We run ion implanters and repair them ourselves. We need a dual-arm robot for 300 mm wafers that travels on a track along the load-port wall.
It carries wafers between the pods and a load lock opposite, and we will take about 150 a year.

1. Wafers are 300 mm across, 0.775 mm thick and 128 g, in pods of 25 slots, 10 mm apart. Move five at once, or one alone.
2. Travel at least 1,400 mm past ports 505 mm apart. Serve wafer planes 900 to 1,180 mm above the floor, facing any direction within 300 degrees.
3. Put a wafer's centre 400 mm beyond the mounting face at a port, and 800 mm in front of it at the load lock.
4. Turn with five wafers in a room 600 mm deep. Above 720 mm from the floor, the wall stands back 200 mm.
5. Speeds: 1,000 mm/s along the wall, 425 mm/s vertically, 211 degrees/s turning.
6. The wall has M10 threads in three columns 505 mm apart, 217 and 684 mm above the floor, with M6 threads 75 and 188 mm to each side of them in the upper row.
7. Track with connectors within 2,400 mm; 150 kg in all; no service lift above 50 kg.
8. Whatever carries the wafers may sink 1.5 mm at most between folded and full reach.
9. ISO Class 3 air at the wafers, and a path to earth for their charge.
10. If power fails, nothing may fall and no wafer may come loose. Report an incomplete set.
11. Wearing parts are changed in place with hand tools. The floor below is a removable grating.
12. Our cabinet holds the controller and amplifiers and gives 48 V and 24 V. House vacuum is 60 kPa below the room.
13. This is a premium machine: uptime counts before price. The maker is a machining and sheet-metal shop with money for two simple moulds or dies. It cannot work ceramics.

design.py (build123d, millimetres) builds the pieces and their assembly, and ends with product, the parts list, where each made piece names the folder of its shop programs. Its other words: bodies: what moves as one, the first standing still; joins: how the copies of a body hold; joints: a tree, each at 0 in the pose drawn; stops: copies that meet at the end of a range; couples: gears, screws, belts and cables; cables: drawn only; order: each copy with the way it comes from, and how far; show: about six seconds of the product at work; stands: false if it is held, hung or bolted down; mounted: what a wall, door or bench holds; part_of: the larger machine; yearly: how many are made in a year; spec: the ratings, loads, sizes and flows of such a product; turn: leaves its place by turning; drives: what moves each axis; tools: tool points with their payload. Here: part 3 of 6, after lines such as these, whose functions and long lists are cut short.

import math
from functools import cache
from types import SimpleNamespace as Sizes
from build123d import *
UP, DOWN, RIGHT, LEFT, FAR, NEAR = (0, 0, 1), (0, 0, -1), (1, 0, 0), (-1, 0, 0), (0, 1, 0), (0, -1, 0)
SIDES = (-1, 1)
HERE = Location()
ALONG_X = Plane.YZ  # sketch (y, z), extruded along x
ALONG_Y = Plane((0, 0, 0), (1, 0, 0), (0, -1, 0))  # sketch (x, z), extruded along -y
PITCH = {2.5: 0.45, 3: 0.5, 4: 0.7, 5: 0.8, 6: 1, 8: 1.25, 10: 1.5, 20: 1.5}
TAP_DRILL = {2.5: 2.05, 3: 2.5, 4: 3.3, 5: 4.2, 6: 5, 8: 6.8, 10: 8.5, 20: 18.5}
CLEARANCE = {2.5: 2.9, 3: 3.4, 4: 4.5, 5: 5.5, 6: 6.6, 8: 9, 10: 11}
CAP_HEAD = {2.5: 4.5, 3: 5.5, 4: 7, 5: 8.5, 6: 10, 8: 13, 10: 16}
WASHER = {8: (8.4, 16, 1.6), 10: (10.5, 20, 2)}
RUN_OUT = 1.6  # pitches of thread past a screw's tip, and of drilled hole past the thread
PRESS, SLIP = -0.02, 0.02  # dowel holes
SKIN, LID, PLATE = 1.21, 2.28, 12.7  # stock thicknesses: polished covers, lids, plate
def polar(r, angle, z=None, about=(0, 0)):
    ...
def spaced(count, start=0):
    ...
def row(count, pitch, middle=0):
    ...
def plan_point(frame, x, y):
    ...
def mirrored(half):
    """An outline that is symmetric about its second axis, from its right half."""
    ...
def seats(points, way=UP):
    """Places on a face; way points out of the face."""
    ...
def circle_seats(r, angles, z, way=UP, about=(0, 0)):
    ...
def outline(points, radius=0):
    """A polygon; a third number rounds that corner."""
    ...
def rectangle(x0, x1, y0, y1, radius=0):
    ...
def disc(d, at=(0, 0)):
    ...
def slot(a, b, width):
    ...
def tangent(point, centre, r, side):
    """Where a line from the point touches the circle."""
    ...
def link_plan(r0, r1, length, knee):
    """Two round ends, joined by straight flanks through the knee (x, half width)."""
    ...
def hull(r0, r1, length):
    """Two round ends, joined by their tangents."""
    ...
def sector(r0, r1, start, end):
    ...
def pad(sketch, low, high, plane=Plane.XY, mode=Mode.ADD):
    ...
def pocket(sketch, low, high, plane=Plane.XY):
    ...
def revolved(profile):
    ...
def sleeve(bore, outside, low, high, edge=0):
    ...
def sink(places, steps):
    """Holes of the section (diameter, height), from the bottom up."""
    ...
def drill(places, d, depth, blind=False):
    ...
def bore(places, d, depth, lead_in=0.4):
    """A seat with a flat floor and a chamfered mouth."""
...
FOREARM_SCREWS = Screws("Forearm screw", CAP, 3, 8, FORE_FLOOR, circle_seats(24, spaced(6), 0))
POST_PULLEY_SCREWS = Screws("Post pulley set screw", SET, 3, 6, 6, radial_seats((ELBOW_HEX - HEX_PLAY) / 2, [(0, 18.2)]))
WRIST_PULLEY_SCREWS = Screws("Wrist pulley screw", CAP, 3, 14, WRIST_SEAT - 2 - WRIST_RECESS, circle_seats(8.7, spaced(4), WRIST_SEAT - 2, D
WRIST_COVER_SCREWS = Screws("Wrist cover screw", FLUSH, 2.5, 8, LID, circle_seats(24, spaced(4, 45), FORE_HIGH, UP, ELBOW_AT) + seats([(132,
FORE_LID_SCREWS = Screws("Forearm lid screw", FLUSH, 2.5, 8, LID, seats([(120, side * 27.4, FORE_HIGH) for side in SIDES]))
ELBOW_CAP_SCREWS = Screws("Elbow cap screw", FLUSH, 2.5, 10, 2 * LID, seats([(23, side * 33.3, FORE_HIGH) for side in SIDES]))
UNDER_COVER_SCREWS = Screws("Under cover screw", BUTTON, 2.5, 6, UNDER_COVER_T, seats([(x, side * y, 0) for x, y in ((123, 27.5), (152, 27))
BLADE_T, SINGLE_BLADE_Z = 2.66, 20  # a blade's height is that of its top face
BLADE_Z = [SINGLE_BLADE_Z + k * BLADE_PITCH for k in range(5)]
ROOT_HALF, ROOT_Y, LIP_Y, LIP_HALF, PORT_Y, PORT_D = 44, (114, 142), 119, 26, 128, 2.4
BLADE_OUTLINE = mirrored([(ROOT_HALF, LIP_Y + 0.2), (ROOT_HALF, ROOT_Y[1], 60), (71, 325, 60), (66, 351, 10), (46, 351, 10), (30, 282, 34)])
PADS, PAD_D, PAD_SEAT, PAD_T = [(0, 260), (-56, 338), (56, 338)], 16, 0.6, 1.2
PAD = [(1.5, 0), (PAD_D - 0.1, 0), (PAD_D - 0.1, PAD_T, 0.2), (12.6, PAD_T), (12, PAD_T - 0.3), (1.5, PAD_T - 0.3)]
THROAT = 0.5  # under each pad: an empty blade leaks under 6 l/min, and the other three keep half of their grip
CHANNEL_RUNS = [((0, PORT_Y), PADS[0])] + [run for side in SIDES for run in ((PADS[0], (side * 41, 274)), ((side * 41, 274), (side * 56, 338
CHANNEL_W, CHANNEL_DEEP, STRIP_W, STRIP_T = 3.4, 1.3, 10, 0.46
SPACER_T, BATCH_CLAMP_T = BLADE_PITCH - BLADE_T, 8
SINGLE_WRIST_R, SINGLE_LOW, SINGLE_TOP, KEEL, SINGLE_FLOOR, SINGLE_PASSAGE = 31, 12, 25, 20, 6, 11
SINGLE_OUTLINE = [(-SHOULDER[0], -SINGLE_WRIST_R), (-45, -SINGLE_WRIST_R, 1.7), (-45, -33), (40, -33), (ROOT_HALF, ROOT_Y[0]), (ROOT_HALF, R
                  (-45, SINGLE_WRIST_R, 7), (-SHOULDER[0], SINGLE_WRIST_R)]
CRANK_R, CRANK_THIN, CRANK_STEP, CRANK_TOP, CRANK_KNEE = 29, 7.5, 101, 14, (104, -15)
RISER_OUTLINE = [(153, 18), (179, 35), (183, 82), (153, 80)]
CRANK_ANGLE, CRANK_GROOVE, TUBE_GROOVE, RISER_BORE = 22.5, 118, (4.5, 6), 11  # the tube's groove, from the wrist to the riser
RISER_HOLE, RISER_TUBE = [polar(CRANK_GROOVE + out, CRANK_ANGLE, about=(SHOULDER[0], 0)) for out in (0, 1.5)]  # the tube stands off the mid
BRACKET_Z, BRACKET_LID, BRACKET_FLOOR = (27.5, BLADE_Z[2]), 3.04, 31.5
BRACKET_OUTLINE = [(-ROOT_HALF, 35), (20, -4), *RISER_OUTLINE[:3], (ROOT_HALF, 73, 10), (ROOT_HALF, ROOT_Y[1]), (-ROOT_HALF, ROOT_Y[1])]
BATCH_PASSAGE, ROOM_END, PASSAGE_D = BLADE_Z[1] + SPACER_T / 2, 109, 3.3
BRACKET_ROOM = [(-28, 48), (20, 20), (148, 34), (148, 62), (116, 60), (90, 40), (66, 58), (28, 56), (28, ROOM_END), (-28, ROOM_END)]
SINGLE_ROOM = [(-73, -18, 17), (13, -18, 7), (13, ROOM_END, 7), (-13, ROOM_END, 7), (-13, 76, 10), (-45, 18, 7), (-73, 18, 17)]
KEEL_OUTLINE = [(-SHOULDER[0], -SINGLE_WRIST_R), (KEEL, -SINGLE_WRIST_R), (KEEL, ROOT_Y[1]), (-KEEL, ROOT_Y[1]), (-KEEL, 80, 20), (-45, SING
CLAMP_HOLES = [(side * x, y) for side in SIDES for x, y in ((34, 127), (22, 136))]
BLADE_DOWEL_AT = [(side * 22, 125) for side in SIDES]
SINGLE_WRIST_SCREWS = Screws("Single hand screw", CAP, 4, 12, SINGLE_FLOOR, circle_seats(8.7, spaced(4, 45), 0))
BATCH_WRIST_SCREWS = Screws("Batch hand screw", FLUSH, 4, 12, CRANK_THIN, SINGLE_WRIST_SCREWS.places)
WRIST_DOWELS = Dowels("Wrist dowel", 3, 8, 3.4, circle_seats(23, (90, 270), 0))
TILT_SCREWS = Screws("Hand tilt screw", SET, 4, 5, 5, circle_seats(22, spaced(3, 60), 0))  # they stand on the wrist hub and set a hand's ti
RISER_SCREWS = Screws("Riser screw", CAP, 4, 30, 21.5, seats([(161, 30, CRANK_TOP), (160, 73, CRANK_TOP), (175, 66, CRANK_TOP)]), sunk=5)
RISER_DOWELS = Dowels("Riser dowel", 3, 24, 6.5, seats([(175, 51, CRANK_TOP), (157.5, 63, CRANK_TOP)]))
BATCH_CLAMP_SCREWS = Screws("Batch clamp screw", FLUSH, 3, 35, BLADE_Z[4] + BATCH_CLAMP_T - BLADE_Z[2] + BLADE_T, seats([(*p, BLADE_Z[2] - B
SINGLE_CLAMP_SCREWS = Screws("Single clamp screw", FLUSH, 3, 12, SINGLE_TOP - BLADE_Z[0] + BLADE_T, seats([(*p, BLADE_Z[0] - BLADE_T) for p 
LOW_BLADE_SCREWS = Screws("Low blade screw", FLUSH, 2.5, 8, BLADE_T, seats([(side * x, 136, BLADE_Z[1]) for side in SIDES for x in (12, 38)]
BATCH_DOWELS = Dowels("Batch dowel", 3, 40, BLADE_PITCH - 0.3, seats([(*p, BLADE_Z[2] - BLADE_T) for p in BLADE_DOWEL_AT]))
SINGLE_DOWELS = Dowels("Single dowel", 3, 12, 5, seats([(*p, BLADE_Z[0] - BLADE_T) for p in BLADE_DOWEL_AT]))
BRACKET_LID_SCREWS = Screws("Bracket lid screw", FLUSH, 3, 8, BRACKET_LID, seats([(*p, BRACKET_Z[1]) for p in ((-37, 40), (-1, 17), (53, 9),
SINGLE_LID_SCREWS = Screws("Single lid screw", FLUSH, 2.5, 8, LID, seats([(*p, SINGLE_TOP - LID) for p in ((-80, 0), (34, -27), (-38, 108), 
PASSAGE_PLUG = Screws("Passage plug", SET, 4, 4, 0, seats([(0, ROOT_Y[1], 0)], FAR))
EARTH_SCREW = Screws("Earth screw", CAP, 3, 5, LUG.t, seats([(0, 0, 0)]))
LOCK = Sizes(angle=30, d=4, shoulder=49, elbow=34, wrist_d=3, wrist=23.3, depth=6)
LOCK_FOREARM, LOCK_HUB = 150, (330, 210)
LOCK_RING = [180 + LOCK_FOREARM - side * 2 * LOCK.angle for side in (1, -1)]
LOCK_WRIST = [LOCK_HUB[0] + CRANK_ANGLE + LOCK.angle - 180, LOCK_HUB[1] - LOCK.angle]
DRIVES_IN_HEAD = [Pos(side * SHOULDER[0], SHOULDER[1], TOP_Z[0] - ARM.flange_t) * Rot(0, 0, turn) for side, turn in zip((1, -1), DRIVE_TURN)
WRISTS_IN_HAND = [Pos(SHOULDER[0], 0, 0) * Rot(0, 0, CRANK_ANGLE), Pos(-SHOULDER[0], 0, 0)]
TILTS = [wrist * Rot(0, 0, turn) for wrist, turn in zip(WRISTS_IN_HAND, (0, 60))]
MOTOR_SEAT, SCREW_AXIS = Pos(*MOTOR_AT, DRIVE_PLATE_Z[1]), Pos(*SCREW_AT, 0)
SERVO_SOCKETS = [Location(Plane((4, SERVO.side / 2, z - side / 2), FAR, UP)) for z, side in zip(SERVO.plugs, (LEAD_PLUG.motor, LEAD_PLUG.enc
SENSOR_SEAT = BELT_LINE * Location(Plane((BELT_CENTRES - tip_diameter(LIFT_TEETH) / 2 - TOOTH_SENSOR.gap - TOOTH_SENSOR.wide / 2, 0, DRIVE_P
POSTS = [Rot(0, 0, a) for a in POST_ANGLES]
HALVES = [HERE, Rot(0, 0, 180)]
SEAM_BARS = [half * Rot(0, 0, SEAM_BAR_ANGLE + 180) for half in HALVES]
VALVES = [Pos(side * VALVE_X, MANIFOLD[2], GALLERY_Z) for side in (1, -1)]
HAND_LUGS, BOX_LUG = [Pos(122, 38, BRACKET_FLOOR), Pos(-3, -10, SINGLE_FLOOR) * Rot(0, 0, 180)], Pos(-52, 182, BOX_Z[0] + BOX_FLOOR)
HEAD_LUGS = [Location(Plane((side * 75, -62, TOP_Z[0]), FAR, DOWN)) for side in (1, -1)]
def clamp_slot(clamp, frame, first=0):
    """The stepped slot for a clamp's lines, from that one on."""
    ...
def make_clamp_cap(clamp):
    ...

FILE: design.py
def make_column_post():
    with BuildPart() as post:
        pad(outline(POST_OUTLINE), -POST_HALF, POST_HALF, ALONG_Y)
        POST_SCREWS.tapped()
        CAP_POST_SCREWS.tapped()
        FRONT_COVER_SCREWS.tapped(POSTS[0].inverse(), only=slice(3))
        FIXED_COMB_SCREWS.cleared()
    return post.part


def make_column_cap():
    with BuildPart() as cap:
        pad(disc(2 * COLUMN_R), CAP_Z, COLUMN_TOP)
        pocket(disc(TUBE_D + 2 * TUBE_GAP), CAP_Z, COLUMN_TOP)
        bore(seats([(*SCREW_AT, CAP_Z)], DOWN), TOP_BEARING[1] + 0.02, TOP_BEARING[2] + 2)
        tap(LIFT_BUFFERS[1:], BUFFER.stud, CAP_T, through=True)
        CAP_SCREWS.cleared()
        for post in POSTS:
            CAP_POST_SCREWS.cleared(post)
        MAIN_COVER_SCREWS.tapped(only=slice(4, None))
    return cap.part


def make_column_cover():
    edge = 180 - FRONT_HALF
    with BuildPart() as cover:
        pad(sector(COVER_R, COVER_R + SKIN, -edge - LAP, edge + LAP), MAIN_COVER_Z, COLUMN_TOP)
        pocket(sector(COVER_R - 1, COVER_R + 2, edge, 360 - edge), MAIN_COVER_Z, FRONT_COVER_Z)  # the laps end with the front cover
        pocket(sector(COVER_R - 1, COVER_R + 2, *BOX_NOTCH), MAIN_COVER_Z, BOX_Z[1] + LID + 1)
        MAIN_COVER_SCREWS.cleared()
        FRONT_COVER_SCREWS.cleared()
    return cover.part


def make_front_cover():
    with BuildPart() as cover:
        pad(sector(COVER_R + SKIN, COVER_R + 2 * SKIN, 180 - FRONT_HALF, 180 + FRONT_HALF), FRONT_COVER_Z, COLUMN_TOP)
        FRONT_COVER_SCREWS.cleared()
    return cover.part


def hatch_window():
    return rectangle(*HATCH_WINDOW, 8)


def make_connector_box():
    with BuildPart() as box:
        pad(outline(BOX_OUTLINE), *BOX_Z)
        pocket(disc(2 * COLUMN_R), *BOX_Z)  # it sits on the drum
        pocket(outline(BOX_ROOM, 10), BOX_Z[0] + BOX_FLOOR, BOX_Z[1])
        pocket(hatch_window(), HATCH_X, BOX_ROOM[0][0], ALONG_X)
        drill(BOX_PORT_SEATS, BOX_PORT_D, 45)
        tap(BOX_SOCKET_SEATS, SOCKET.thread, SOCKET.long, through=True)
        tap(BOX_FITTING_SEATS[1:], FITTING.thread, SOCKET.long, through=True)
        tap(BASE_STANDOFFS, 3, BOX_FLOOR, through=True)
        EARTH_SCREW.tapped(BOX_LUG, through=BOX_FLOOR)
        BOX_SCREWS.tapped()
        BOX_LID_SCREWS.tapped()
        HATCH_SCREWS.tapped(through=BOX_ROOM[0][0] - HATCH_X)
    return box.part


def make_box_hatch():
    with BuildPart() as hatch:
        pad(rectangle(*HATCH, 2), HATCH_X - SKIN, HATCH_X, ALONG_X)
        HATCH_SCREWS.cleared()
    return hatch.part


def make_box_lid():
    with BuildPart() as lid:
        pad(outline(BOX_OUTLINE), BOX_Z[1], BOX_Z[1] + LID)
        pocket(disc(2 * (COVER_R + SKIN) + 1), BOX_Z[1], BOX_Z[1] + LID)
        BOX_LID_SCREWS.cleared()
    return lid.part


def make_drive_plate():
    low, high = DRIVE_PLATE_Z
    with BuildPart() as plate:
        pad(outline(DRIVE_PLATE_OUTLINE, 7), low, high)
        for at, d in [(MOTOR_AT, SERVO.pilot + 0.2)] + [(tuple(p.position)[:2], CLEARANCE[SERVO.thread]) for p in SERVO_SCREWS.places]:  # the motor slides to fit and tighten the belt
            pocket(slot(*[polar(end, LIFT_BELT_ANGLE, about=at) for end in BELT_TAKE_UP], d), low, high)
        pocket(disc(SUPPORT.bore, SCREW_AT), low, high)
        SUPPORT_SCREWS.tapped(through=high - low)
        SWITCH_SCREWS.tapped(SENSOR_SEAT)
        SPACER_SCREWS.cleared()
    return plate.part


def make_motor_nut_plate():
    with BuildPart() as plate:
        pad(rectangle(*[end for middle in MOTOR_AT for end in row(2, SERVO.side + 2, middle)], 5), DRIVE_PLATE_Z[0] - NUT_PLATE_T, DRIVE_PLATE_Z[0])
        pocket(disc(NUT_PLATE_BORE, MOTOR_AT), DRIVE_PLATE_Z[0] - NUT_PLATE_T, DRIVE_PLATE_Z[0])
        SERVO_SCREWS.tapped(through=NUT_PLATE_T)
    return plate.part


def make_brake_seat():
    low = DRIVE_PLATE_Z[1] + SUPPORT.flange
    with BuildPart() as seat:
        pad(rectangle(*row(2, BRAKE_SEAT[0], SCREW_AT[0]), *row(2, BRAKE_SEAT[1], SCREW_AT[1]), BRAKE_SEAT[2]), low, BRAKE_Z)
        bore(seats([(*SCREW_AT, low)], DOWN), SUPPORT.body + 0.04, SUPPORT.high - SUPPORT.flange + 0.5)  # its pilot is the support's body
        pocket(disc(BRAKE.hub + 6, SCREW_AT), low, BRAKE_Z)
        SUPPORT_SCREWS.cleared()
        BRAKE_SCREWS.tapped()
    return seat.part


def make_drive_spacer():
    with BuildPart() as spacer:
        add(revolved(DRIVE_SPACER))
    return spacer.part


def make_slide_plate():
    with BuildPart() as plate:
        pad(rectangle(*SLIDE_Y, *SLIDE_Z), *SLIDE_X, ALONG_X)
        LIFT_BLOCK_SCREWS.cleared()
        BRACKET_SCREWS.cleared()
        COMB_SCREWS.tapped()
        for socket in TURN_SOCKETS:
            LEAD_SOCKET_SCREWS.tapped(socket)
        TUBE_FOOT_SCREWS.tapped()
    return plate.part


def make_nut_bracket():
    end, half, high = NUT_BRACKET
    with BuildPart() as bracket:
        pad(rectangle(end, SLIDE_X[0], SCREW_AT[1] - half, SCREW_AT[1] + half), NUT_Z, NUT_Z + high)
        bore(seats([(*SCREW_AT, NUT_Z)], DOWN), BALL_SCREW.nut + 0.04, high)
        NUT_SCREWS.tapped()
        BRACKET_SCREWS.tapped()
    return bracket.part


def comb_notches(frame):
    for d, (x, y) in zip(LIFT_CLAMP.lines, LIFT_CLAMP.at):
        pocket(slot((x, y), (d, y), d - SQUEEZE), *row(2, LIFT_CLAMP.high), Plane(frame))
    LIFT_CLAMP.screws.tapped(frame)


def make_comb():
    with BuildPart() as comb:
        pad(outline(COMB_OUTLINE), *row(2, LIFT_CLAMP.high, COMB_Z[1]))
        comb_notches(COMBS[1])
        COMB_SCREWS.cleared()
    return comb.part


def make_fixed_comb():
    with BuildPart() as comb:
        pad(outline(FIXED_COMB_OUTLINE), *row(2, LIFT_CLAMP.high))
        comb_notches(HERE)
        FIXED_COMB_SCREWS.tapped(POST_IN_COMB)
    return comb.part


def make_comb_cap():
    return make_clamp_cap(LIFT_CLAMP)


def make_tube_foot():
    with BuildPart() as foot:
        add(revolved(TUBE_FOOT))
        TUBE_FOOT_SCREWS.cleared()
        TUBE_SCREWS.tapped(through=10, only=slice(4))
    return foot.part


def make_lift_tube():
    with BuildPart() as tube:
        add(revolved(LIFT_TUBE))
        TUBE_SCREWS.cleared()
    return tube.part


# ================================================================ joint drives
def stop_notch():
    return rectangle(TURN_STOP.r[0], TUBE_D / 2 + 8, *row(2, TURN_STOP.wide + TURN_STOP.play))


def make_turn_housing():
    with BuildPart() as housing:
        add(revolved(TURN_HOUSING))
        pocket(stop_notch(), TURN.flange_t, TURN_STOP.lip, Plane(STOP_PLACE))
        TURN_FLANGE_SCREWS.tapped()
        TURN_STOP_SCREWS.tapped()
        TURN.cap_screws.tapped()
        TUBE_SCREWS.tapped(Pos(0, 0, -TURN_SEAT), only=slice(4, None))
    return housing.part


def make_arm_housing():
    with BuildPart() as housing:
        add(revolved(ARM_HOUSING))
        ARM_FLANGE_SCREWS.tapped()
        ARM.cap_screws.tapped()
        for (d, *_), seat in zip(ARM_LEADS, ARM_LEAD_SEATS):
            drill([seat], d + GROMMET.hole, 11)
    return housing.part


def make_rotor_hub(drive):
    with BuildPart() as hub:
        add(revolved(drive.hub))
        drive.hub_screws.cleared()
    return hub.part


def make_turn_rotor_hub():
    return make_rotor_hub(TURN)


def make_arm_rotor_hub():
    return make_rotor_hub(ARM)


def make_turn_end_cap():
    with BuildPart() as cap:
        add(revolved(TURN.cap))
        TURN.cap_screws.cleared()
        TURN.reader_screws.cleared()
        for (d, *_), seat in zip(TURN_LEADS, TURN_LEAD_SEATS):
            drill([seat], d + GROMMET.hole, 9)
    return cap.part


def make_arm_end_cap():
    with BuildPart() as cap:
        add(revolved(ARM.cap))
        pocket(hexagon(SHOULDER_HEX), ARM.end - 14, ARM.reader_z[0])
        ARM.cap_screws.cleared()
        ARM.reader_screws.cleared()
        POST_SET_SCREWS.tapped_across(7.5)
    return cap.part


def make_liner():
    with BuildPart() as liner:
        add(revolved(LINER_PROFILE))
    return liner.part


def make_turn_stop():
    s = TURN_STOP
    inner, lip, outer = s.r
    plan = (disc(2 * outer) - disc(2 * inner)) & rectangle(0, TUBE_D, *row(2, s.wide))
    flank = [plan_point(Rot(0, 0, 180 - s.meets), r, -DOG.wide / 2) for r in (inner - 1, lip + 1)]
    with BuildSketch() as raised:  # the tooth, and the rim that fills the notch
        add(plan - (disc(2 * lip) - outline(flank + [(x, -y) for x, y in flank[::-1]])))
        fillet([raised.vertices().sort_by_distance((lip, side * DOG.wide / 2, 0))[0] for side in SIDES], s.corner)
    with BuildPart() as stop:
        pad(plan, TURN.flange_t, s.foot)
        pad(raised.sketch, s.foot, s.lip)
        pad(raised.sketch & rectangle(0, TUBE_D, *row(2, s.rim)), s.lip, s.top)
        TURN_STOP_SCREWS.cleared(STOP_PLACE.inverse())
    return stop.part


def dog_shank(play=0):
    return rectangle(DOG.r[0] - play / 2, DOG.r[1] + play / 2, *row(2, DOG.wide + play), DOG.corner)


def make_turn_dog():
    with BuildPart() as dog:
        pad(rectangle(*DOG.flange, 3), HEAD_FLOOR, HEAD_FLOOR + DOG.t)
        pad(dog_shank(), DOG.low, HEAD_FLOOR)
        drill(seats([(TURN_SWITCH.r, 0, HEAD_FLOOR + DOG.t)]), TURN_SWITCH.d + 0.1, DOG.t)
        tap(seats([(DOG.flange[1], 0, HEAD_FLOOR + DOG.t / 2)], RIGHT), TURN_SWITCH_SCREW.size, DOG.flange[1] - TURN_SWITCH.r - 1, through=True)
        DOG_SCREWS.cleared()
    return dog.part


# ================================================================ head
def make_head_floor():
    with BuildPart() as floor:
        pad(disc(2 * HEAD_FIT), 0, HEAD_FLOOR)
        pad(disc(TURN.shaft + 4.96), -0.9, 0)  # pilot in the reducer's output
        pocket(disc(TURN.shaft + 1.5), -1, HEAD_FLOOR)
        FLOOR_SCREWS.cleared()
        PILLAR_FOOT_SCREWS.cleared()
        for bar in SEAM_BARS:
            BAR_FOOT_SCREWS.cleared(bar)
        tap(HEAD_STANDOFFS, 3, STANDOFF_STUD + RUN_OUT * PITCH[3])
        pocket(dog_shank(TURN_STOP.play), 0, HEAD_FLOOR, Plane(DOG_PLACE))
        drill([DOG_PLACE * Pos(TURN_SWITCH.r, 0, HEAD_FLOOR)], TURN_SWITCH.d + 0.5, HEAD_FLOOR)
        DOG_SCREWS.tapped(DOG_PLACE)
        HEAD_CLAMP_SCREWS.tapped()
    return floor.part


def make_head_clamp():
    (near, far), (low, high), end = HEAD_CLAMP_FOOT, HEAD_CLAMP_Z, plan_point(HEAD_CLAMP_SEAT, 0, HEAD_CLAMP.ends[0])[1]
    with BuildPart() as clamp:
        pad(outline([(near, HEAD_FLOOR), (far, HEAD_FLOOR), (far, high), (end, high), (end, low), (near, low, 7)]), *HEAD_CLAMP_X, ALONG_X)
        clamp_slot(HEAD_CLAMP, HEAD_CLAMP_SEAT)
        HEAD_CLAMP.screws.tapped(HEAD_CLAMP_SEAT)
        HEAD_CLAMP_SCREWS.cleared()
    return clamp.part


def make_head_clamp_cap():
    return make_clamp_cap(HEAD_CLAMP)


def make_pillar():
    with BuildPart() as pillar:
        add(revolved(PILLAR))
        tap(seats([(0, 0, HEAD_FLOOR)], DOWN) + seats([(0, 0, TOP_Z[0])]), PILLAR_FOOT_SCREWS.size, PILLAR_FOOT_SCREWS.depth)
    return pillar.part


def make_seam_bar():
    with BuildPart() as bar:
        pad(rectangle(*row(2, SEAM_BAR, SEAM_BAR_R), *row(2, SEAM_BAR)), *SEAM_BAR_Z)
        BAR_FOOT_SCREWS.tapped()
        SLEEVE_SEAM_SCREWS.tapped(SEAM_BARS[0].inverse(), through=SEAM_BAR)
    return bar.part


def make_top_plate():
    with BuildPart() as plate:
        pad(disc(2 * HEAD_FIT), *TOP_Z)
        pad(disc(2 * HEAD_R + 0.6), TOP_Z[1] - TOP_LIP, TOP_Z[1])
        for place in DRIVES_IN_HEAD:
            bore([place * Pos(0, 0, ARM.flange_t) * Rot(180, 0, 0)], ARM.body + 0.02, TOP_Z[1] - TOP_Z[0])
            ARM_FLANGE_SCREWS.cleared(place)
        for screws in (PILLAR_CAPS, PILLAR_SCREWS, MANIFOLD_SCREWS):
            screws.cleared()
        for half in HALVES:
            SLEEVE_RIM_SCREWS.tapped(half)
        for socket, lug in zip(ARM_SOCKETS, HEAD_LUGS):
            LEAD_SOCKET_SCREWS.tapped(socket)
            EARTH_SCREW.tapped(lug)
        ARM_STOP_PINS.pressed(through=TOP_Z[1] - TOP_Z[0])
        drill(seats([polar(LOCK.shoulder, 90 + side * (90 + LOCK.angle), TOP_Z[1], (side * SHOULDER[0], SHOULDER[1])) for side in SIDES]), LOCK.d + SLIP, LOCK.depth, blind=True)
    return plate.part


def make_head_sleeve():
    with BuildPart() as half:
        pad(sector(HEAD_R - SKIN, HEAD_R, SEAM + SEAM_GAP, SEAM + 180 - SEAM_GAP), *SLEEVE_Z)
        SLEEVE_RIM_SCREWS.cleared()
        SLEEVE_SEAM_SCREWS.cleared()
    return half.part


def make_manifold():
    half, near, far, low = MANIFOLD
    with BuildPart() as block:
        pad(rectangle(-half, half, near, far), low, TOP_Z[0])
        drill(MANIFOLD_PLUG.places, PASSAGE_D, 2 * half)  # the gallery
        tap(MANIFOLD_PLUG.places, MANIFOLD_PLUG.size, MANIFOLD_PLUG.depth, through=True)
        tap([MANIFOLD_FITTING], FITTING.thread, FITTING.long + 2)
        for valve in VALVES:
            drill(seats([valve.position], FAR), PORT_D, (far - near) / 2, blind=True)
            VALVE_SCREWS.tapped(valve)
        MANIFOLD_SCREWS.tapped()
    return block.part


def make_board(size):
    with BuildPart() as board:
        pad(rectangle(*row(2, size[0]), *row(2, size[1])), 0, BOARD_T)
        drill(seats([(x, y, BOARD_T) for x in row(2, size[0] - 2 * BOARD_EDGE) for y in row(2, size[1] - 2 * BOARD_EDGE)]), 3.2, BOARD_T)
    return board.part


def make_junction_board():
    return make_board(BASE_BOARD)


def make_head_board():
    return make_board(HEAD_BOARD)


# ================================================================ arms
def upper_plan():
    return link_plan(*UPPER_R, LINK, (UPPER_KNEE, UPPER_R[1]))


def fore_plan():
    return link_plan(*FORE_R, LINK, (FORE_KNEE, FORE_R[0]))


def between(x0, x1):
    """The stretch of a link from x0 to x1."""
    return rectangle(x0, x1, -LINK, LINK)


def tensioner_room(size, roller):
    return disc(size.d + 2 * (size.throw + ROLLER_GAP), (roller[0] - size.throw, roller[1]))


def stop_groove():
    """Its ends meet the pin just beyond the arm's range."""
    s = ARM_STOP
    half = (ARM_RANGE[1] - ARM_RANGE[0]) / 2 + s.beyond - math.degrees((s.groove - ARM_STOP_PINS.d) / 2 / s.r)
    with BuildSketch() as sketch:
        add(sector(*row(2, s.groove, s.r), 180 - half, 180 + half))
        with Locations(*[polar(s.r, 180 + side * half) for side in SIDES]):
            Circle(s.groove / 2)
    return sketch.sketch

def make_upper_link():
    with BuildPart() as link:
        pad(upper_plan(), 0, UPPER_HIGH)
        pad(disc(BOSS_D), BOSS_LOW, 0)
        pocket(between(HOUSING_X, 2 * LINK), HOUSING_Z, UPPER_HIGH)
        pocket(hull(*UPPER_ROOM, LINK) + tensioner_room(UPPER_TENSIONER, UPPER_ROLLER), UPPER_FLOOR, UPPER_HIGH)  # the belt's room
        pocket(disc(2 * UPPER_ROOM[0] - 1), PULLEY_WELL, UPPER_FLOOR)
        pad(disc(BEARING_BOSS), PULLEY_WELL, SHOULDER_BEARING[2])
        pocket(stop_groove(), BOSS_LOW, BOSS_LOW + ARM_STOP.deep)
        pocket(disc(ARM.body + 1.5), BOSS_LOW, OUTPUT_Z)  # face and pilot for the reducer's output
        pad(disc(ARM.shaft + 4.96), OUTPUT_Z - 0.9, OUTPUT_Z)
        pocket(disc(ARM.shaft + 1.5), BOSS_LOW, -2)
        pocket(disc(SHOULDER_BEARING[1] - 3), -2, 0)
        bore(seats([(0, 0, SHOULDER_BEARING[2])]), SHOULDER_BEARING[1] + 0.02, SHOULDER_BEARING[2])
        pocket(disc(16.02, ELBOW_AT), 0, UPPER_FLOOR)
        pocket(slot(polar(TUBE_SLOT.long, TUBE_SLOT.angle, about=ELBOW_AT), ELBOW_AT, TUBE_SLOT.wide), 0, UPPER_FLOOR)
        for screws in (OUTPUT_SCREWS, ELBOW_POST_SCREWS, HOUSING_SCREWS):
            screws.cleared()
        ELBOW_BOTTOM_SCREWS.tapped()
        UPPER_LID_SCREWS.tapped(only=slice(2))
        UPPER_TENSIONER_SCREWS.cleared(UPPER_ROLLER_SEAT)
        HOUSING_DOWELS.pressed()
        drill(seats([(-LOCK.shoulder, 0, UPPER_HIGH)]), LOCK.d + SLIP, UPPER_HIGH)
    return link.part


def make_elbow_housing():
    with BuildPart() as housing:
        pad(upper_plan(), HOUSING_Z, UPPER_HIGH)
        pocket(between(-LINK, HOUSING_X), HOUSING_Z, UPPER_HIGH)
        pocket(disc(BEARING_SHOULDER, ELBOW_AT), HOUSING_Z, UPPER_HIGH)
        bore(seats([(*ELBOW_AT, UPPER_HIGH)]), ELBOW_BEARING[1], UPPER_HIGH - ELBOW_BEARING_Z[0])  # JS6, and js5 on the hub
        pocket(slot((0, GUIDE.upper[1]), GUIDE.upper, GUIDE.notch), HOUSING_Z + GROMMET.long, UPPER_HIGH)  # the tube's way to its grommet
        drill(seats([(*GUIDE.upper, HOUSING_Z)], DOWN), GUIDE.hole, GROMMET.long)
        HOUSING_SCREWS.tapped()
        RING_SCREWS.tapped()
        UPPER_LID_SCREWS.tapped(only=slice(2, None))
        HOUSING_DOWELS.slipped()
    return housing.part


def make_upper_lid():
    with BuildPart() as lid:
        pad(upper_plan(), UPPER_HIGH, UPPER_HIGH + LID)
        pocket(between(UPPER_LID_END, 2 * LINK), UPPER_HIGH, UPPER_HIGH + LID)
        pocket(disc(2 * UPPER_R[1] + 0.8, ELBOW_AT), UPPER_HIGH, UPPER_HIGH + LID)
        UPPER_LID_SCREWS.cleared()
    return lid.part


def make_elbow_ring():
    with BuildPart() as ring:
        add(revolved(ELBOW_RING))
        RING_SCREWS.cleared(FROM_ELBOW)
        drill(circle_seats(LOCK.elbow, LOCK_RING, RING_TOP), LOCK.d + SLIP, LOCK.depth, blind=True)
    return ring.part


def make_elbow_bottom():
    with BuildPart() as cap:
        add(revolved(ELBOW_BOTTOM))
        ELBOW_BOTTOM_SCREWS.cleared(FROM_ELBOW)
    return cap.part


def make_shoulder_post():
    with BuildPart() as post:
        add(revolved(SHOULDER_POST))
        pocket(disc(2 * SHOULDER_HEX) - hexagon(SHOULDER_HEX - HEX_PLAY), *SHOULDER_FLATS)
        SHOULDER_PULLEY_SCREWS.tapped(through=6)
        SHOULDER_PULLEY_DOWEL.pressed(through=6)
    return post.part


def make_elbow_post():
    with BuildPart() as post:
        add(revolved(ELBOW_POST))
        pocket(disc(2 * ELBOW_HEX) - hexagon(ELBOW_HEX - HEX_PLAY, FLAT_AHEAD), *ELBOW_FLATS)
        ELBOW_POST_SCREWS.tapped(FROM_ELBOW, through=5)
    return post.part


def make_elbow_hub():
    with BuildPart() as hub:
        add(revolved(ELBOW_HUB))
        ELBOW_PULLEY_SCREWS.tapped(FROM_ELBOW)
        FOREARM_SCREWS.tapped(Pos(0, 0, FOREARM_Z), through=6)
    return hub.part


def make_inner_spacer():
    with BuildPart() as spacer:
        add(revolved(INNER_SPACER))
    return spacer.part


def make_outer_spacer():
    with BuildPart() as spacer:
        add(revolved(OUTER_SPACER))
    return spacer.part


def groove_centres(teeth, belt):
    """For a groove on the x axis: the centres of its floor, and of the arc that rounds its +y flank into the tip."""
    (r, deep, corner), tip = belt.groove, tip_diameter(teeth, belt) / 2
    floor = tip - deep + r
    off_flank = math.asin((r + corner - floor * math.sin(math.radians(belt.flank))) / (tip - corner))
    return (floor, 0), polar(tip - corner, belt.flank + math.degrees(off_flank))


def grooves(teeth, low, phase=0, face=None, belt=BELT):
    """Cuts a pulley's HTD grooves over the belt's face."""
    (r, _, corner), (floor, crest) = belt.groove, groove_centres(teeth, belt)
    outward = math.degrees(math.atan2(crest[1], crest[0]))
    half = [polar(r, belt.flank + 90, about=floor), polar(corner, belt.flank - 90, about=crest), polar(corner, outward, about=crest), polar(corner + r, outward, about=crest)]
    other = [(x, -y) for x, y in half]
    with BuildSketch() as groove:
        with BuildLine():
            ThreePointArc(other[0], (floor[0] - r, 0), half[0])
            for side, (a, b, c, _) in zip(SIDES, (other, half)):
                Line(a, b)
                RadiusArc(b, c, -side * corner)
            Polyline(*half[2:], *other[:1:-1])
        make_face()
    with BuildSketch() as sketch:
        with PolarLocations(0, teeth, phase):
            add(groove.sketch)
    pocket(sketch.sketch, low, low + (face or belt.face))


def make_shoulder_pulley():
    with BuildPart() as pulley:
        add(revolved(SHOULDER_PULLEY))
        grooves(UPPER_TEETH[0], UPPER_BELT_Z, belt=UPPER_BELT)
        SHOULDER_PULLEY_SCREWS.cleared()
        SHOULDER_PULLEY_DOWEL.slipped(through=6)
    return pulley.part


def make_elbow_pulley():
    with BuildPart() as pulley:
        add(revolved(ELBOW_PULLEY))
        grooves(UPPER_TEETH[1], UPPER_BELT_Z, ELBOW_PHASE, belt=UPPER_BELT)
        ELBOW_PULLEY_SCREWS.cleared(FROM_ELBOW)
    return pulley.part


def make_post_pulley():
    with BuildPart() as pulley:
        add(revolved(POST_PULLEY))
        grooves(FORE_TEETH[0], FORE_BELT_Z)
        pocket(hexagon(ELBOW_HEX, FLAT_AHEAD), FORE_BELT_Z, FORE_HIGH)
        POST_PULLEY_SCREWS.tapped_across(7)
    return pulley.part


def make_wrist_pulley():
    with BuildPart() as pulley:
        add(revolved(WRIST_PULLEY))
        grooves(FORE_TEETH[1], FORE_BELT_Z, WRIST_PHASE)
        WRIST_PULLEY_SCREWS.cleared()
    return pulley.part


def make_forearm():
    with BuildPart() as link:
        pad(fore_plan(), 0, FORE_HIGH)
        pocket(disc(2 * FORE_ROOM), FORE_FLOOR, FORE_HIGH)  # the belt's room, open to the top here and to the bottom at the wrist
        for end, floor in ((GUIDE.web_x, FORE_FLOOR), (FORE_ROOM_END, FORE_CEILING + GUIDE.web)):
            half = FORE_ROOM + (FORE_ROOM_HALF - FORE_ROOM) * end / FORE_ROOM_END
            pocket(outline([(0, -FORE_ROOM), (end, -half, 7), (end, half, 7), (0, FORE_ROOM)]), floor, FORE_HIGH)
        drill(seats([(*GUIDE.fore, FORE_CEILING + GUIDE.web)]), GUIDE.hole, GUIDE.web)
        pocket(tensioner_room(TENSIONER, FORE_ROLLER), FORE_FLOOR, FORE_HIGH)
        pocket(rectangle(WRIST_ROOM_START, LINK + 7, -WRIST_ROOM_HALF, WRIST_ROOM_HALF, 7), 0, FORE_CEILING)
        pocket(disc(2 * WRIST_ROOM, ELBOW_AT), 0, FORE_CEILING)
        pocket(disc(WRIST_SHOULDER, ELBOW_AT), FORE_CEILING, FORE_HIGH)
        pocket(between(WRIST_STEP_X, 2 * LINK), WRIST_STEP_Z, FORE_HIGH)
        bore(seats([(*ELBOW_AT, WRIST_STEP_Z)]), WRIST_BEARING[1] + 0.01, WRIST_STEP_Z - WRIST_SEAT)
        bore(seats([(0, 0, 0)], DOWN), 30.02, FORE_FLOOR)
        FOREARM_SCREWS.cleared()
        for screws in (WRIST_COVER_SCREWS, FORE_LID_SCREWS, ELBOW_CAP_SCREWS, UNDER_COVER_SCREWS):
            screws.tapped()
        TENSIONER_SCREWS.tapped(FORE_ROLLER_SEAT, through=FORE_FLOOR)
        drill(circle_seats(LOCK.elbow, [LOCK_FOREARM], FORE_HIGH), LOCK.d + SLIP, FORE_HIGH)
        drill(circle_seats(LOCK.wrist, LOCK_WRIST, WRIST_STEP_Z, UP, ELBOW_AT), LOCK.wrist_d + SLIP, LOCK.depth, blind=True)
    return link.part


def make_forearm_lid():
    with BuildPart() as lid:
        pad(fore_plan(), FORE_HIGH, FORE_HIGH + LID)
        pocket(between(WRIST_SEAM - 0.3, 2 * LINK), FORE_HIGH, FORE_HIGH + LID)
        FORE_LID_SCREWS.cleared()
        ELBOW_CAP_SCREWS.cleared()
    return lid.part


def make_elbow_cap():
    with BuildPart() as cap:
        pad(fore_plan(), FORE_HIGH + LID, FORE_HIGH + 2 * LID)
        pocket(disc(2 * (LINK - CAP_EDGE), ELBOW_AT), FORE_HIGH, FORE_HIGH + 2 * LID)
        chamfer(cap.edges().group_by(Axis.Z)[-1], CAP_BEVEL)
        ELBOW_CAP_SCREWS.cleared()
    return cap.part


def make_wrist_cover():
    with BuildPart() as cover:
        pad(fore_plan(), FORE_HIGH, FORE_HIGH + LID)
        pocket(between(-LINK, WRIST_SEAM), FORE_HIGH, FORE_HIGH + LID)
        pocket(disc(WRIST_SHOULDER, ELBOW_AT), FORE_HIGH, FORE_HIGH + LID)  # its rim clamps the bearing's outer ring
        WRIST_COVER_SCREWS.cleared()
        drill(circle_seats(LOCK.wrist, LOCK_WRIST, FORE_HIGH + LID, UP, ELBOW_AT), CLEARANCE[LOCK.wrist_d], LID)
    return cover.part


def make_under_cover():
    with BuildPart() as cover:
        pad(hull(FORE_R[0] + 1, FORE_R[1] - 0.5, LINK), -UNDER_COVER_T, 0)
        pocket(between(-LINK, UNDER_COVER_X), -UNDER_COVER_T, 0)
        UNDER_COVER_SCREWS.cleared()
    return cover.part


def make_wrist_hub():
    with BuildPart() as hub:
        add(revolved(WRIST_HUB))
        WRIST_PULLEY_SCREWS.tapped()
        SINGLE_WRIST_SCREWS.tapped(Pos(0, 0, HAND_Z))
        WRIST_DOWELS.pressed(Pos(0, 0, HAND_Z), through=4)
        drill(circle_seats(LOCK.wrist, LOCK_HUB, HAND_Z), LOCK.wrist_d + SLIP, 4)
    return hub.part


# ================================================================ hands
def port(low, high, *sealed):
    """The vacuum's way up the blade stack, with an O-ring seat in each face named."""
    drill(seats([(0, PORT_Y, high)]), PORT_D, high - low)
    for z, way in sealed:
        drill(seats([(0, PORT_Y, z)], way), O_RING.seat, O_RING.deep)


def passage(z):
    """From the hose barb to the port, plugged at the front."""
    place = Pos(0, 0, z) * PASSAGE_PLUG.places[0]
    drill([place], PASSAGE_D, ROOT_Y[1] - ROOM_END + 2)
    tap([place], PASSAGE_PLUG.size, PASSAGE_PLUG.depth, through=True)


def tilt_holes(frame):
    """Tapped from below; the key comes down the tap drill's hole."""
    places = [frame * p * Rot(180, 0, 0) for p in TILT_SCREWS.places]
    tap(places, TILT_SCREWS.size, CRANK_THIN, through=True)
    drill(places, TAP_DRILL[TILT_SCREWS.size], SINGLE_TOP)


def root_plate(low, high):
    pad(rectangle(-ROOT_HALF, ROOT_HALF, *ROOT_Y), low, high)


def ahead_of(y):
    return rectangle(-LINK, LINK, y, ROOT_Y[1])


def single_plan():
    return outline(SINGLE_OUTLINE) + disc(2 * SINGLE_WRIST_R, (-SHOULDER[0], 0))


def make_single_hand():
    seat = BLADE_Z[0] - BLADE_T
    with BuildPart() as hand:
        pad(single_plan(), SINGLE_LOW, SINGLE_TOP - LID)
        pad(outline(KEEL_OUTLINE) + disc(2 * SINGLE_WRIST_R, (-SHOULDER[0], 0)), 0, SINGLE_LOW)
        pocket(ahead_of(ROOT_Y[0]), seat, SINGLE_TOP)
        pocket(outline(SINGLE_ROOM), SINGLE_FLOOR, SINGLE_TOP)
        pocket(disc(7, (-SHOULDER[0], 0)), 0, SINGLE_FLOOR)
        passage(SINGLE_PASSAGE)
        port(SINGLE_PASSAGE - 1, seat, (seat, UP))
        SINGLE_WRIST_SCREWS.cleared(WRISTS_IN_HAND[1])
        WRIST_DOWELS.slipped(WRISTS_IN_HAND[1])
        tilt_holes(TILTS[1])
        drill([WRISTS_IN_HAND[1] * Pos(*polar(LOCK.wrist, LOCK_HUB[1], SINGLE_TOP))], CLEARANCE[LOCK.wrist_d], SINGLE_TOP)
        SINGLE_CLAMP_SCREWS.tapped(through=seat)
        SINGLE_DOWELS.pressed(through=seat)
        SINGLE_LID_SCREWS.tapped()
        EARTH_SCREW.tapped(HAND_LUGS[1], through=SINGLE_FLOOR)
    return hand.part


def make_single_lid():
    with BuildPart() as lid:
        pad(single_plan(), SINGLE_TOP - LID, SINGLE_TOP)
        pocket(ahead_of(ROOT_Y[0] - 0.3), SINGLE_TOP - LID, SINGLE_TOP)
        SINGLE_LID_SCREWS.cleared()
    return lid.part


def make_single_clamp():
    with BuildPart() as clamp:
        root_plate(BLADE_Z[0], SINGLE_TOP)
        drill(seats([(0, PORT_Y, BLADE_Z[0])], DOWN), O_RING.seat, O_RING.deep)
        SINGLE_CLAMP_SCREWS.cleared()
        SINGLE_DOWELS.slipped(through=SINGLE_TOP)
    return clamp.part


def make_crank():
    wrist = (SHOULDER[0], 0)
    with BuildPart() as crank:
        pad(outline([wrist, tangent(CRANK_KNEE, wrist, CRANK_R, -1), CRANK_KNEE, *RISER_OUTLINE, tangent(RISER_OUTLINE[-1], wrist, CRANK_R, 1)]), 0, CRANK_TOP)
        pad(disc(2 * CRANK_R, wrist), 0, CRANK_TOP)
        pocket(between(0, CRANK_STEP), CRANK_THIN, CRANK_TOP)  # the single hand passes over this end
        pocket(slot(wrist, RISER_HOLE, TUBE_GROOVE[0]), 0, TUBE_GROOVE[1])  # the tube's groove
        pocket(disc(RISER_BORE, RISER_HOLE), 0, CRANK_TOP)
        BATCH_WRIST_SCREWS.cleared(WRISTS_IN_HAND[0])
        WRIST_DOWELS.slipped(WRISTS_IN_HAND[0], through=CRANK_THIN)
        tilt_holes(TILTS[0])
        drill([WRISTS_IN_HAND[0] * Pos(*polar(LOCK.wrist, LOCK_HUB[0], CRANK_THIN))], CLEARANCE[LOCK.wrist_d], CRANK_THIN)
        RISER_SCREWS.tapped(through=CRANK_TOP)
        RISER_DOWELS.pressed()
    return crank.part


def make_riser():
    with BuildPart() as riser:
        pad(outline(RISER_OUTLINE), CRANK_TOP, BRACKET_Z[0])
        for d, depth in ((TUBE_GROMMET.size + GROMMET.hole, BRACKET_Z[0] - CRANK_TOP), (TUBE_GROMMET.seat, GROMMET.head)):
            drill(seats([(*RISER_TUBE, BRACKET_Z[0])]), d, depth)
        RISER_SCREWS.cleared()
        RISER_DOWELS.slipped(through=BRACKET_Z[0])
    return riser.part


def make_batch_bracket():
    low, high = BLADE_Z[1], BLADE_Z[2] - BLADE_T  # the tongue between the two lowest blades
    with BuildPart() as bracket:
        pad(outline(BRACKET_OUTLINE), *BRACKET_Z)
        pocket(ahead_of(ROOT_Y[0]), BRACKET_Z[0], low)
        pocket(ahead_of(ROOT_Y[0]), high, BRACKET_Z[1])
        pocket(outline(BRACKET_ROOM, 7), BRACKET_FLOOR, BRACKET_Z[1])
        pocket(slot(polar(-30, 0, about=RISER_HOLE), RISER_HOLE, RISER_BORE + 2), BRACKET_FLOOR, BRACKET_Z[1])
        pocket(disc(RISER_BORE, RISER_HOLE), *BRACKET_Z)
        passage(BATCH_PASSAGE)
        port(low, high, (low, DOWN), (high, UP))
        RISER_SCREWS.cleared()
        RISER_DOWELS.slipped()
        BRACKET_LID_SCREWS.tapped()
        EARTH_SCREW.tapped(HAND_LUGS[0], through=BRACKET_FLOOR - BRACKET_Z[0])
        BATCH_CLAMP_SCREWS.tapped(through=SPACER_T)
        LOW_BLADE_SCREWS.tapped(through=SPACER_T)
        BATCH_DOWELS.pressed(through=SPACER_T)
    return bracket.part


def make_bracket_lid():
    with BuildPart() as lid:
        pad(outline(BRACKET_OUTLINE), BRACKET_Z[1], BRACKET_Z[1] + BRACKET_LID)
        pocket(ahead_of(ROOT_Y[0] - 0.3), BRACKET_Z[1], BRACKET_Z[1] + BRACKET_LID)
        BRACKET_LID_SCREWS.cleared()
    return lid.part


def stack_holes(top, thickness):
    drill(seats([(*p, top) for p in CLAMP_HOLES]), CLEARANCE[3], thickness)
    drill(seats([(*p, top) for p in BLADE_DOWEL_AT]), 3 + SLIP, thickness)


def make_blade_spacer():
    with BuildPart() as spacer:
        root_plate(0, SPACER_T)
        pad(rectangle(-LIP_HALF, LIP_HALF, ROOT_Y[0], LIP_Y), SPACER_T, BLADE_PITCH - 0.1)  # the lip behind the blade
        port(0, SPACER_T, (0, DOWN), (SPACER_T, UP))
        stack_holes(SPACER_T, SPACER_T)
    return spacer.part


def make_batch_clamp():
    with BuildPart() as clamp:
        root_plate(BLADE_Z[4], BLADE_Z[4] + BATCH_CLAMP_T)
        drill(seats([(0, PORT_Y, BLADE_Z[4])], DOWN), O_RING.seat, O_RING.deep)
        BATCH_CLAMP_SCREWS.cleared()
        BATCH_DOWELS.slipped(through=BATCH_DOWELS.length)
    return clamp.part


def channels(width):
    with BuildSketch() as sketch:
        for a, b in CHANNEL_RUNS:
            add(slot(a, b, width))
    return sketch.sketch


def make_blade():
    with BuildPart() as blade:
        pad(outline(BLADE_OUTLINE), -BLADE_T, 0)
        pocket(channels(STRIP_W + 0.4), -BLADE_T, STRIP_T - BLADE_T)
        pocket(channels(CHANNEL_W), -BLADE_T, CHANNEL_DEEP - BLADE_T)
        drill(seats([(*p, 0) for p in PADS]), PAD_D, PAD_SEAT)
        drill(seats([(*p, 0) for p in PADS]), THROAT, BLADE_T)
        port(-BLADE_T, 0)
        stack_holes(0, BLADE_T)
        LOW_BLADE_SCREWS.cleared(Pos(0, 0, -BLADE_Z[1]))
    return blade.part


def make_blind_strip():  # closes the channels of the lowest batch blade, which is fed from above
    with BuildPart() as strip:
        pad(channels(STRIP_W), -BLADE_T, STRIP_T - BLADE_T)
    return strip.part


def make_channel_strip():
    with BuildPart() as strip:
        add(make_blind_strip())
        port(-BLADE_T, 0)
    return strip.part


def make_wafer_pad():
    with BuildPart() as cup:
        add(revolved(PAD))
    return cup.part


# ================================================================ bought units; z points away from the face that they sit on
def rail_section(size, play=0):
    w, n, h = size.wide / 2 + play, size.waist / 2 + play, size.high
    return outline(mirrored([(w, -play), (w, 0.45 * h), (n, 0.58 * h), (n, 0.68 * h), (w, 0.8 * h), (w, 0.95 * h + play), (w - 0.05 * h, h + play)]))


def make_rail(size, length):
    with BuildPart() as rail:
        pad(rail_section(size), -length / 2, length / 2, ALONG_X)
        sink(seats([(x, 0, size.high) for x in row((length - 14) // size.pitch + 1, size.pitch)]), [(size.hole, -size.high), (size.hole, -size.sink), (size.head, -size.sink), (size.head, 0)])
    return rail.part


def block_holes(size):
    return seats([(x, y, size.top) for x in row(2, size.holes[0]) for y in row(2, size.holes[1])])


def make_block(size):
    long, wide = size.block
    with BuildPart() as block:
        pad(rectangle(-wide / 2, wide / 2, size.gap, size.top), -size.steel / 2, size.steel / 2, ALONG_X)
        pad(rectangle(0.6 - wide / 2, wide / 2 - 0.6, size.gap, size.top - 1.2), -long / 2, long / 2, ALONG_X)  # end caps
        pocket(rail_section(size, 0.15), -long / 2, long / 2, ALONG_X)
        drill(block_holes(size), size.thread, size.deep)
    return block.part


def make_magnet_plate():
    long, wide, high = MAGNET
    with BuildPart() as plate:
        pad(rectangle(*row(2, long - 0.4), *row(2, wide)), 0, MAGNET_SCREWS.grip)
        with Locations(*[(x, 0, 0.75 * high) for x in row(36, long / 36)]):
            Box(long / 36 - 2, FORCER[1] + 4, high / 2)
        drill(seats([(x, side * MAGNET_HOLES, high) for x in row(MAGNET_PAIRS, long / MAGNET_PAIRS) for side in SIDES]), CLEARANCE[4], high)
    return plate.part

def make_forcer():
    with BuildPart() as coils:
        pad(rectangle(*row(2, FORCER[0]), *row(2, FORCER[1], MOTOR_Z), 3), SADDLE_X[1], SADDLE_X[1] + FORCER[2], ALONG_X)
        pad(rectangle(*row(2, 12, SADDLE_X[1] + FORCER_LEAD[0]), MOTOR_Z, MOTOR_Z + FORCER_LEAD[1] + 6), 5 - FORCER[0] / 2, 25 - FORCER[0] / 2, ALONG_Y)  # the lead's plug
        drill(FORCER_SCREWS.places, FORCER_SCREWS.size, FORCER_SCREWS.depth)
    return coils.part


def make_scale():
    with BuildPart() as scale:
        pad(rectangle(*row(2, SCALE[0], RAIL_MIDDLE), *row(2, SCALE[1], SCALE_Z)), -SCALE[2], 0, ALONG_X)
    return scale.part


def make_read_head():
    with BuildPart() as head:
        pad(rectangle(*row(2, READ_HEAD[0]), *row(2, READ_HEAD[1], SCALE_Z), 1.5), SADDLE_X[1], SADDLE_X[1] + READ_HEAD[2], ALONG_X)
        drill(READ_HEAD_SCREWS.places, READ_HEAD_SCREWS.size, READ_HEAD_SCREWS.depth)
    return head.part


def make_grommet(cable):
    bore, shank, flange = cable + 0.1, cable + GROMMET.hole + 0.08, cable + GROMMET.flange
    with BuildPart() as grommet:
        add(revolved([(bore, -GROMMET.long), (shank, -GROMMET.long, 0.3), (shank, 0), (flange, 0), (flange, GROMMET.head, 0.4), (bore, GROMMET.head)]))
    return grommet.part


def make_buffer():
    with BuildPart() as buffer:
        add(revolved([(0, -BUFFER.long), (BUFFER.stud, -BUFFER.long, 0.6), (BUFFER.stud, 0), (BUFFER.d, 0), (BUFFER.d, BUFFER.high, 1.5), (0, BUFFER.high)]))
    return buffer.part


def make_wall_washer():
    hole, outside, thickness = WASHER[10]
    with BuildPart() as washer:
        add(revolved(sleeve(hole, outside, 0, thickness)))
        add(revolved(sleeve(hole, CAP_HEAD[10], thickness, thickness + WASHER_COLLAR)))
    return washer.part


def make_shock_absorber():
    """The cap's face is at the origin."""
    s, neck = ABSORBER, -ABSORBER.cap_long - ABSORBER.stroke
    with BuildPart() as absorber:
        add(revolved([(0, -s.long), (s.thread, -s.long, 1), (s.thread, neck, 1), (s.rod, neck), (s.rod, -s.cap_long), (s.cap, -s.cap_long), (s.cap, 0, 0.5), (0, 0)]))
        pad(hexagon(s.flats), -OVERRUN - STOP[1] - s.nut, -OVERRUN - STOP[1])  # lock nut
    return absorber.part


def make_chain_end():
    """From the last link's pivot; the clamp holds three stacks of lines."""
    floor = CHAIN_SCREWS.grip
    with BuildPart() as bracket:
        pad(rectangle(*row(2, CHAIN.wide), 0, CHAIN.end), 0, CHAIN.high)
        pocket(rectangle(*row(2, CHAIN.inside[0]), 0, CHAIN.end - CHAIN.clamp), floor, CHAIN.high)
        for x in row(3, CHAIN.lanes[0]):
            pocket(rectangle(*row(2, CHAIN.lanes[1], x), 0, CHAIN.end), floor, floor + CHAIN.inside[1])
        CHAIN_SCREWS.cleared()
    return bracket.part


def plug_nose(side):
    return rectangle(*row(2, side - 2 * LEAD_PLUG.wall), *row(2, side - 2 * LEAD_PLUG.wall, side / 2))


def socket_shell(side, frame=HERE):
    """Open toward +x."""
    plane = Plane(frame * ALONG_X.location)
    pad(rectangle(*row(2, side), 0, side), *row(2, LEAD_PLUG.long), plane)
    pocket(plug_nose(side), 0, LEAD_PLUG.long / 2, plane)


def make_lead_socket(side):
    with BuildPart() as socket:
        pad(rectangle(*row(2, 7), *row(2, LEAD_PLUG.holes + 7), 2), 0, LEAD_PLUG.ears)
        socket_shell(side)
        LEAD_SOCKET_SCREWS.cleared()
    return socket.part


def make_lead_plug(side):
    mouth = LEAD_PLUG.long / 2
    with BuildPart() as plug:
        pad(plug_nose(side), 0, mouth, ALONG_X)
        pad(rectangle(*row(2, side - 1), 0.5, side), mouth, mouth + LEAD_PLUG.out, ALONG_X)
        pad(rectangle(*row(2, side / 3), side, side + LEAD_PLUG.wall), mouth / 2, LEAD_PLUG.long, ALONG_X)  # latch
    return plug.part


def make_key(shaft):
    side, length, _, _, edge = PARALLEL_KEY[shaft]
    with BuildPart() as key:
        with BuildSketch():
            SlotOverall(length, side)
        extrude(amount=side)
        chamfer(key.faces().filter_by(Plane.XY).edges(), edge)
    return key.part


def key_place(shaft, z):
    """The floor of a shaft's keyway, which faces +x."""
    return Location(Plane((shaft / 2 - PARALLEL_KEY[shaft][2], 0, z), UP, RIGHT))


def key_seat(shaft, z):
    side, length = PARALLEL_KEY[shaft][:2]
    pocket(slot(*[(x, 0) for x in row(2, length - side)], side), 0, side, Plane(key_place(shaft, z)))


def keyed_bore(shaft, low, high):
    side, _, _, deep, _ = PARALLEL_KEY[shaft]
    pocket(disc(shaft + 0.02) + rectangle(0, shaft / 2 + deep, *row(2, side + 0.02)), low, high)


def make_switch(size=SWITCH):
    with BuildPart() as switch:
        pad(rectangle(*row(2, SWITCH.long), *row(2, size.wide), 1), 0, SWITCH.ears)
        pad(rectangle(*row(2, SWITCH.holes - 7), *row(2, size.wide)), SWITCH.ears, size.high)
        SWITCH_SCREWS.cleared()
    return switch.part


def make_turn_switch():
    with BuildPart() as switch:
        add(revolved([(0, 0), (TURN_SWITCH.d, 0, 0.2), (TURN_SWITCH.d, TURN_SWITCH.long, 0.2), (0, TURN_SWITCH.long)]))
    return switch.part


def make_shim():
    with BuildPart() as shim:
        pad(rectangle(*row(2, SHIM.side), *row(2, SHIM.side), 3), 0, SHIM.t)
        pocket(disc(CLEARANCE[FOOT_BOLTS.size]), 0, SHIM.t)
    return shim.part


def make_lead_clip():
    """About its screw; the lead runs along y."""
    r = CLIP.bore / 2 + CLIP.t
    with BuildPart() as clip:
        pad(rectangle(-CLIP.wide / 2, CLIP.reach, 0, CLIP_SCREWS.grip) + disc(2 * r, (CLIP.reach, r)), *row(2, CLIP.wide), ALONG_Y)
        pocket(disc(CLIP.bore, (CLIP.reach, r)), *row(2, CLIP.wide), ALONG_Y)
        pocket(disc(CLIP_SCREWS.hole), 0, CLIP_SCREWS.grip)
    return clip.part


def make_earth_lug():
    with BuildPart() as lug:
        pad(disc(LUG.eye) + rectangle(0, LUG.long, *row(2, LUG.barrel - 1)), 0, LUG.t)
        pad(rectangle(*row(2, LUG.barrel), 0, LUG.barrel, 0.8), LUG.neck, LUG.long, ALONG_X)
        pocket(disc(LUG.hole), 0, LUG.t)
    return lug.part


def make_socket():
    with BuildPart() as socket:
        add(revolved([(0, -SOCKET.long), (SOCKET.thread, -SOCKET.long, 1), (SOCKET.thread, 0), (SOCKET.barrel, 0), (SOCKET.barrel, SOCKET.out, 0.8), (0, SOCKET.out)]))
        pad(hexagon(SOCKET.flats), 0, SOCKET.nut)
    return socket.part


def make_plug():
    s = SOCKET
    low, high = s.nut + 2, s.nut + 2 + s.plug_long
    with BuildPart() as plug:
        add(revolved([(s.barrel, low), (s.plug, low, 1), (s.plug, low + s.ring, 0.5), (s.body, low + s.ring), (s.body, high - 10), (s.gland, high), (0, high), (0, s.out), (s.barrel, s.out)]))
    return plug.part


def make_fitting():
    with BuildPart() as fitting:
        add(revolved([(2.5, -FITTING.long), (FITTING.thread, -FITTING.long, 0.4), (FITTING.thread, 0), (FITTING.flats - 0.4, 0), (FITTING.flats - 0.4, FITTING.high - 2.5), (7, FITTING.high - 2.5), (7, FITTING.high - 1),
                      (9, FITTING.high - 1), (9, FITTING.high), (4, FITTING.high), (4, 3), (2.5, 3)]))
        pad(hexagon(FITTING.flats) - disc(5), 0, 4)
    return fitting.part


def make_barb():
    with BuildPart() as barb:
        add(revolved([(1.4, -5), (PASSAGE_D - 0.04, -5, 0.3), (PASSAGE_D - 0.04, 0), (4, 0), (4, 1), (2, 1), (2, 3.5), (2.5, 3.5), (1.8, 6), (1.4, 6)]))
    return barb.part


def make_standoff():
    with BuildPart() as standoff:
        pad(hexagon(5.5), 0, STANDOFF)
        pad(disc(3), -STANDOFF_STUD, 0)
        drill(seats([(0, 0, STANDOFF)]), 3, 4.5)
    return standoff.part


def make_o_ring():
    with BuildPart() as ring:
        Torus((O_RING.bore + O_RING.cord) / 2, O_RING.cord / 2)
    return ring.part


def make_outer_ring(size):
    bore_d, outside, width, inner, outer = size
    with BuildPart() as ring:
        add(revolved([(outer, 0), (outside, 0, 0.3), (outside, width, 0.3), (outer, width), (outer, 0.7 * width), (outer + 1.3, 0.5 * width), (outer, 0.3 * width)]))
    return ring.part


def make_inner_ring(size):
    """With the row of balls or rollers as a ridge."""
    bore_d, outside, width, inner, outer = size
    with BuildPart() as ring:
        add(revolved([(bore_d, 0, 0.3), (inner, 0), (inner, 0.3 * width), (outer - 0.1, 0.3 * width), (outer + 1.2, 0.5 * width), (outer - 0.1, 0.7 * width), (inner, 0.7 * width), (inner, width), (bore_d, width, 0.3)]))
    return ring.part


def make_servo():
    s = SERVO
    with BuildPart() as motor:
        pad(rectangle(*row(2, s.side), *row(2, s.side), 3), 0, s.long - s.encoder)
        for angle in spaced(4, 45):  # room for the screws and their key
            pocket(slot(polar(s.holes / math.sqrt(2), angle), polar(s.side, angle), s.relief), s.flange, s.long)
        pad(disc(s.side - 4), s.long - s.encoder, s.long)
        pad(disc(s.pilot), -s.pilot_high, 0)
        pocket(disc(s.shaft + 0.2), -s.pilot_high, 20)
        for side, frame in zip((LEAD_PLUG.motor, LEAD_PLUG.encoder), SERVO_SOCKETS):
            socket_shell(side, frame)
        SERVO_SCREWS.cleared(MOTOR_SEAT.inverse())
    return motor.part
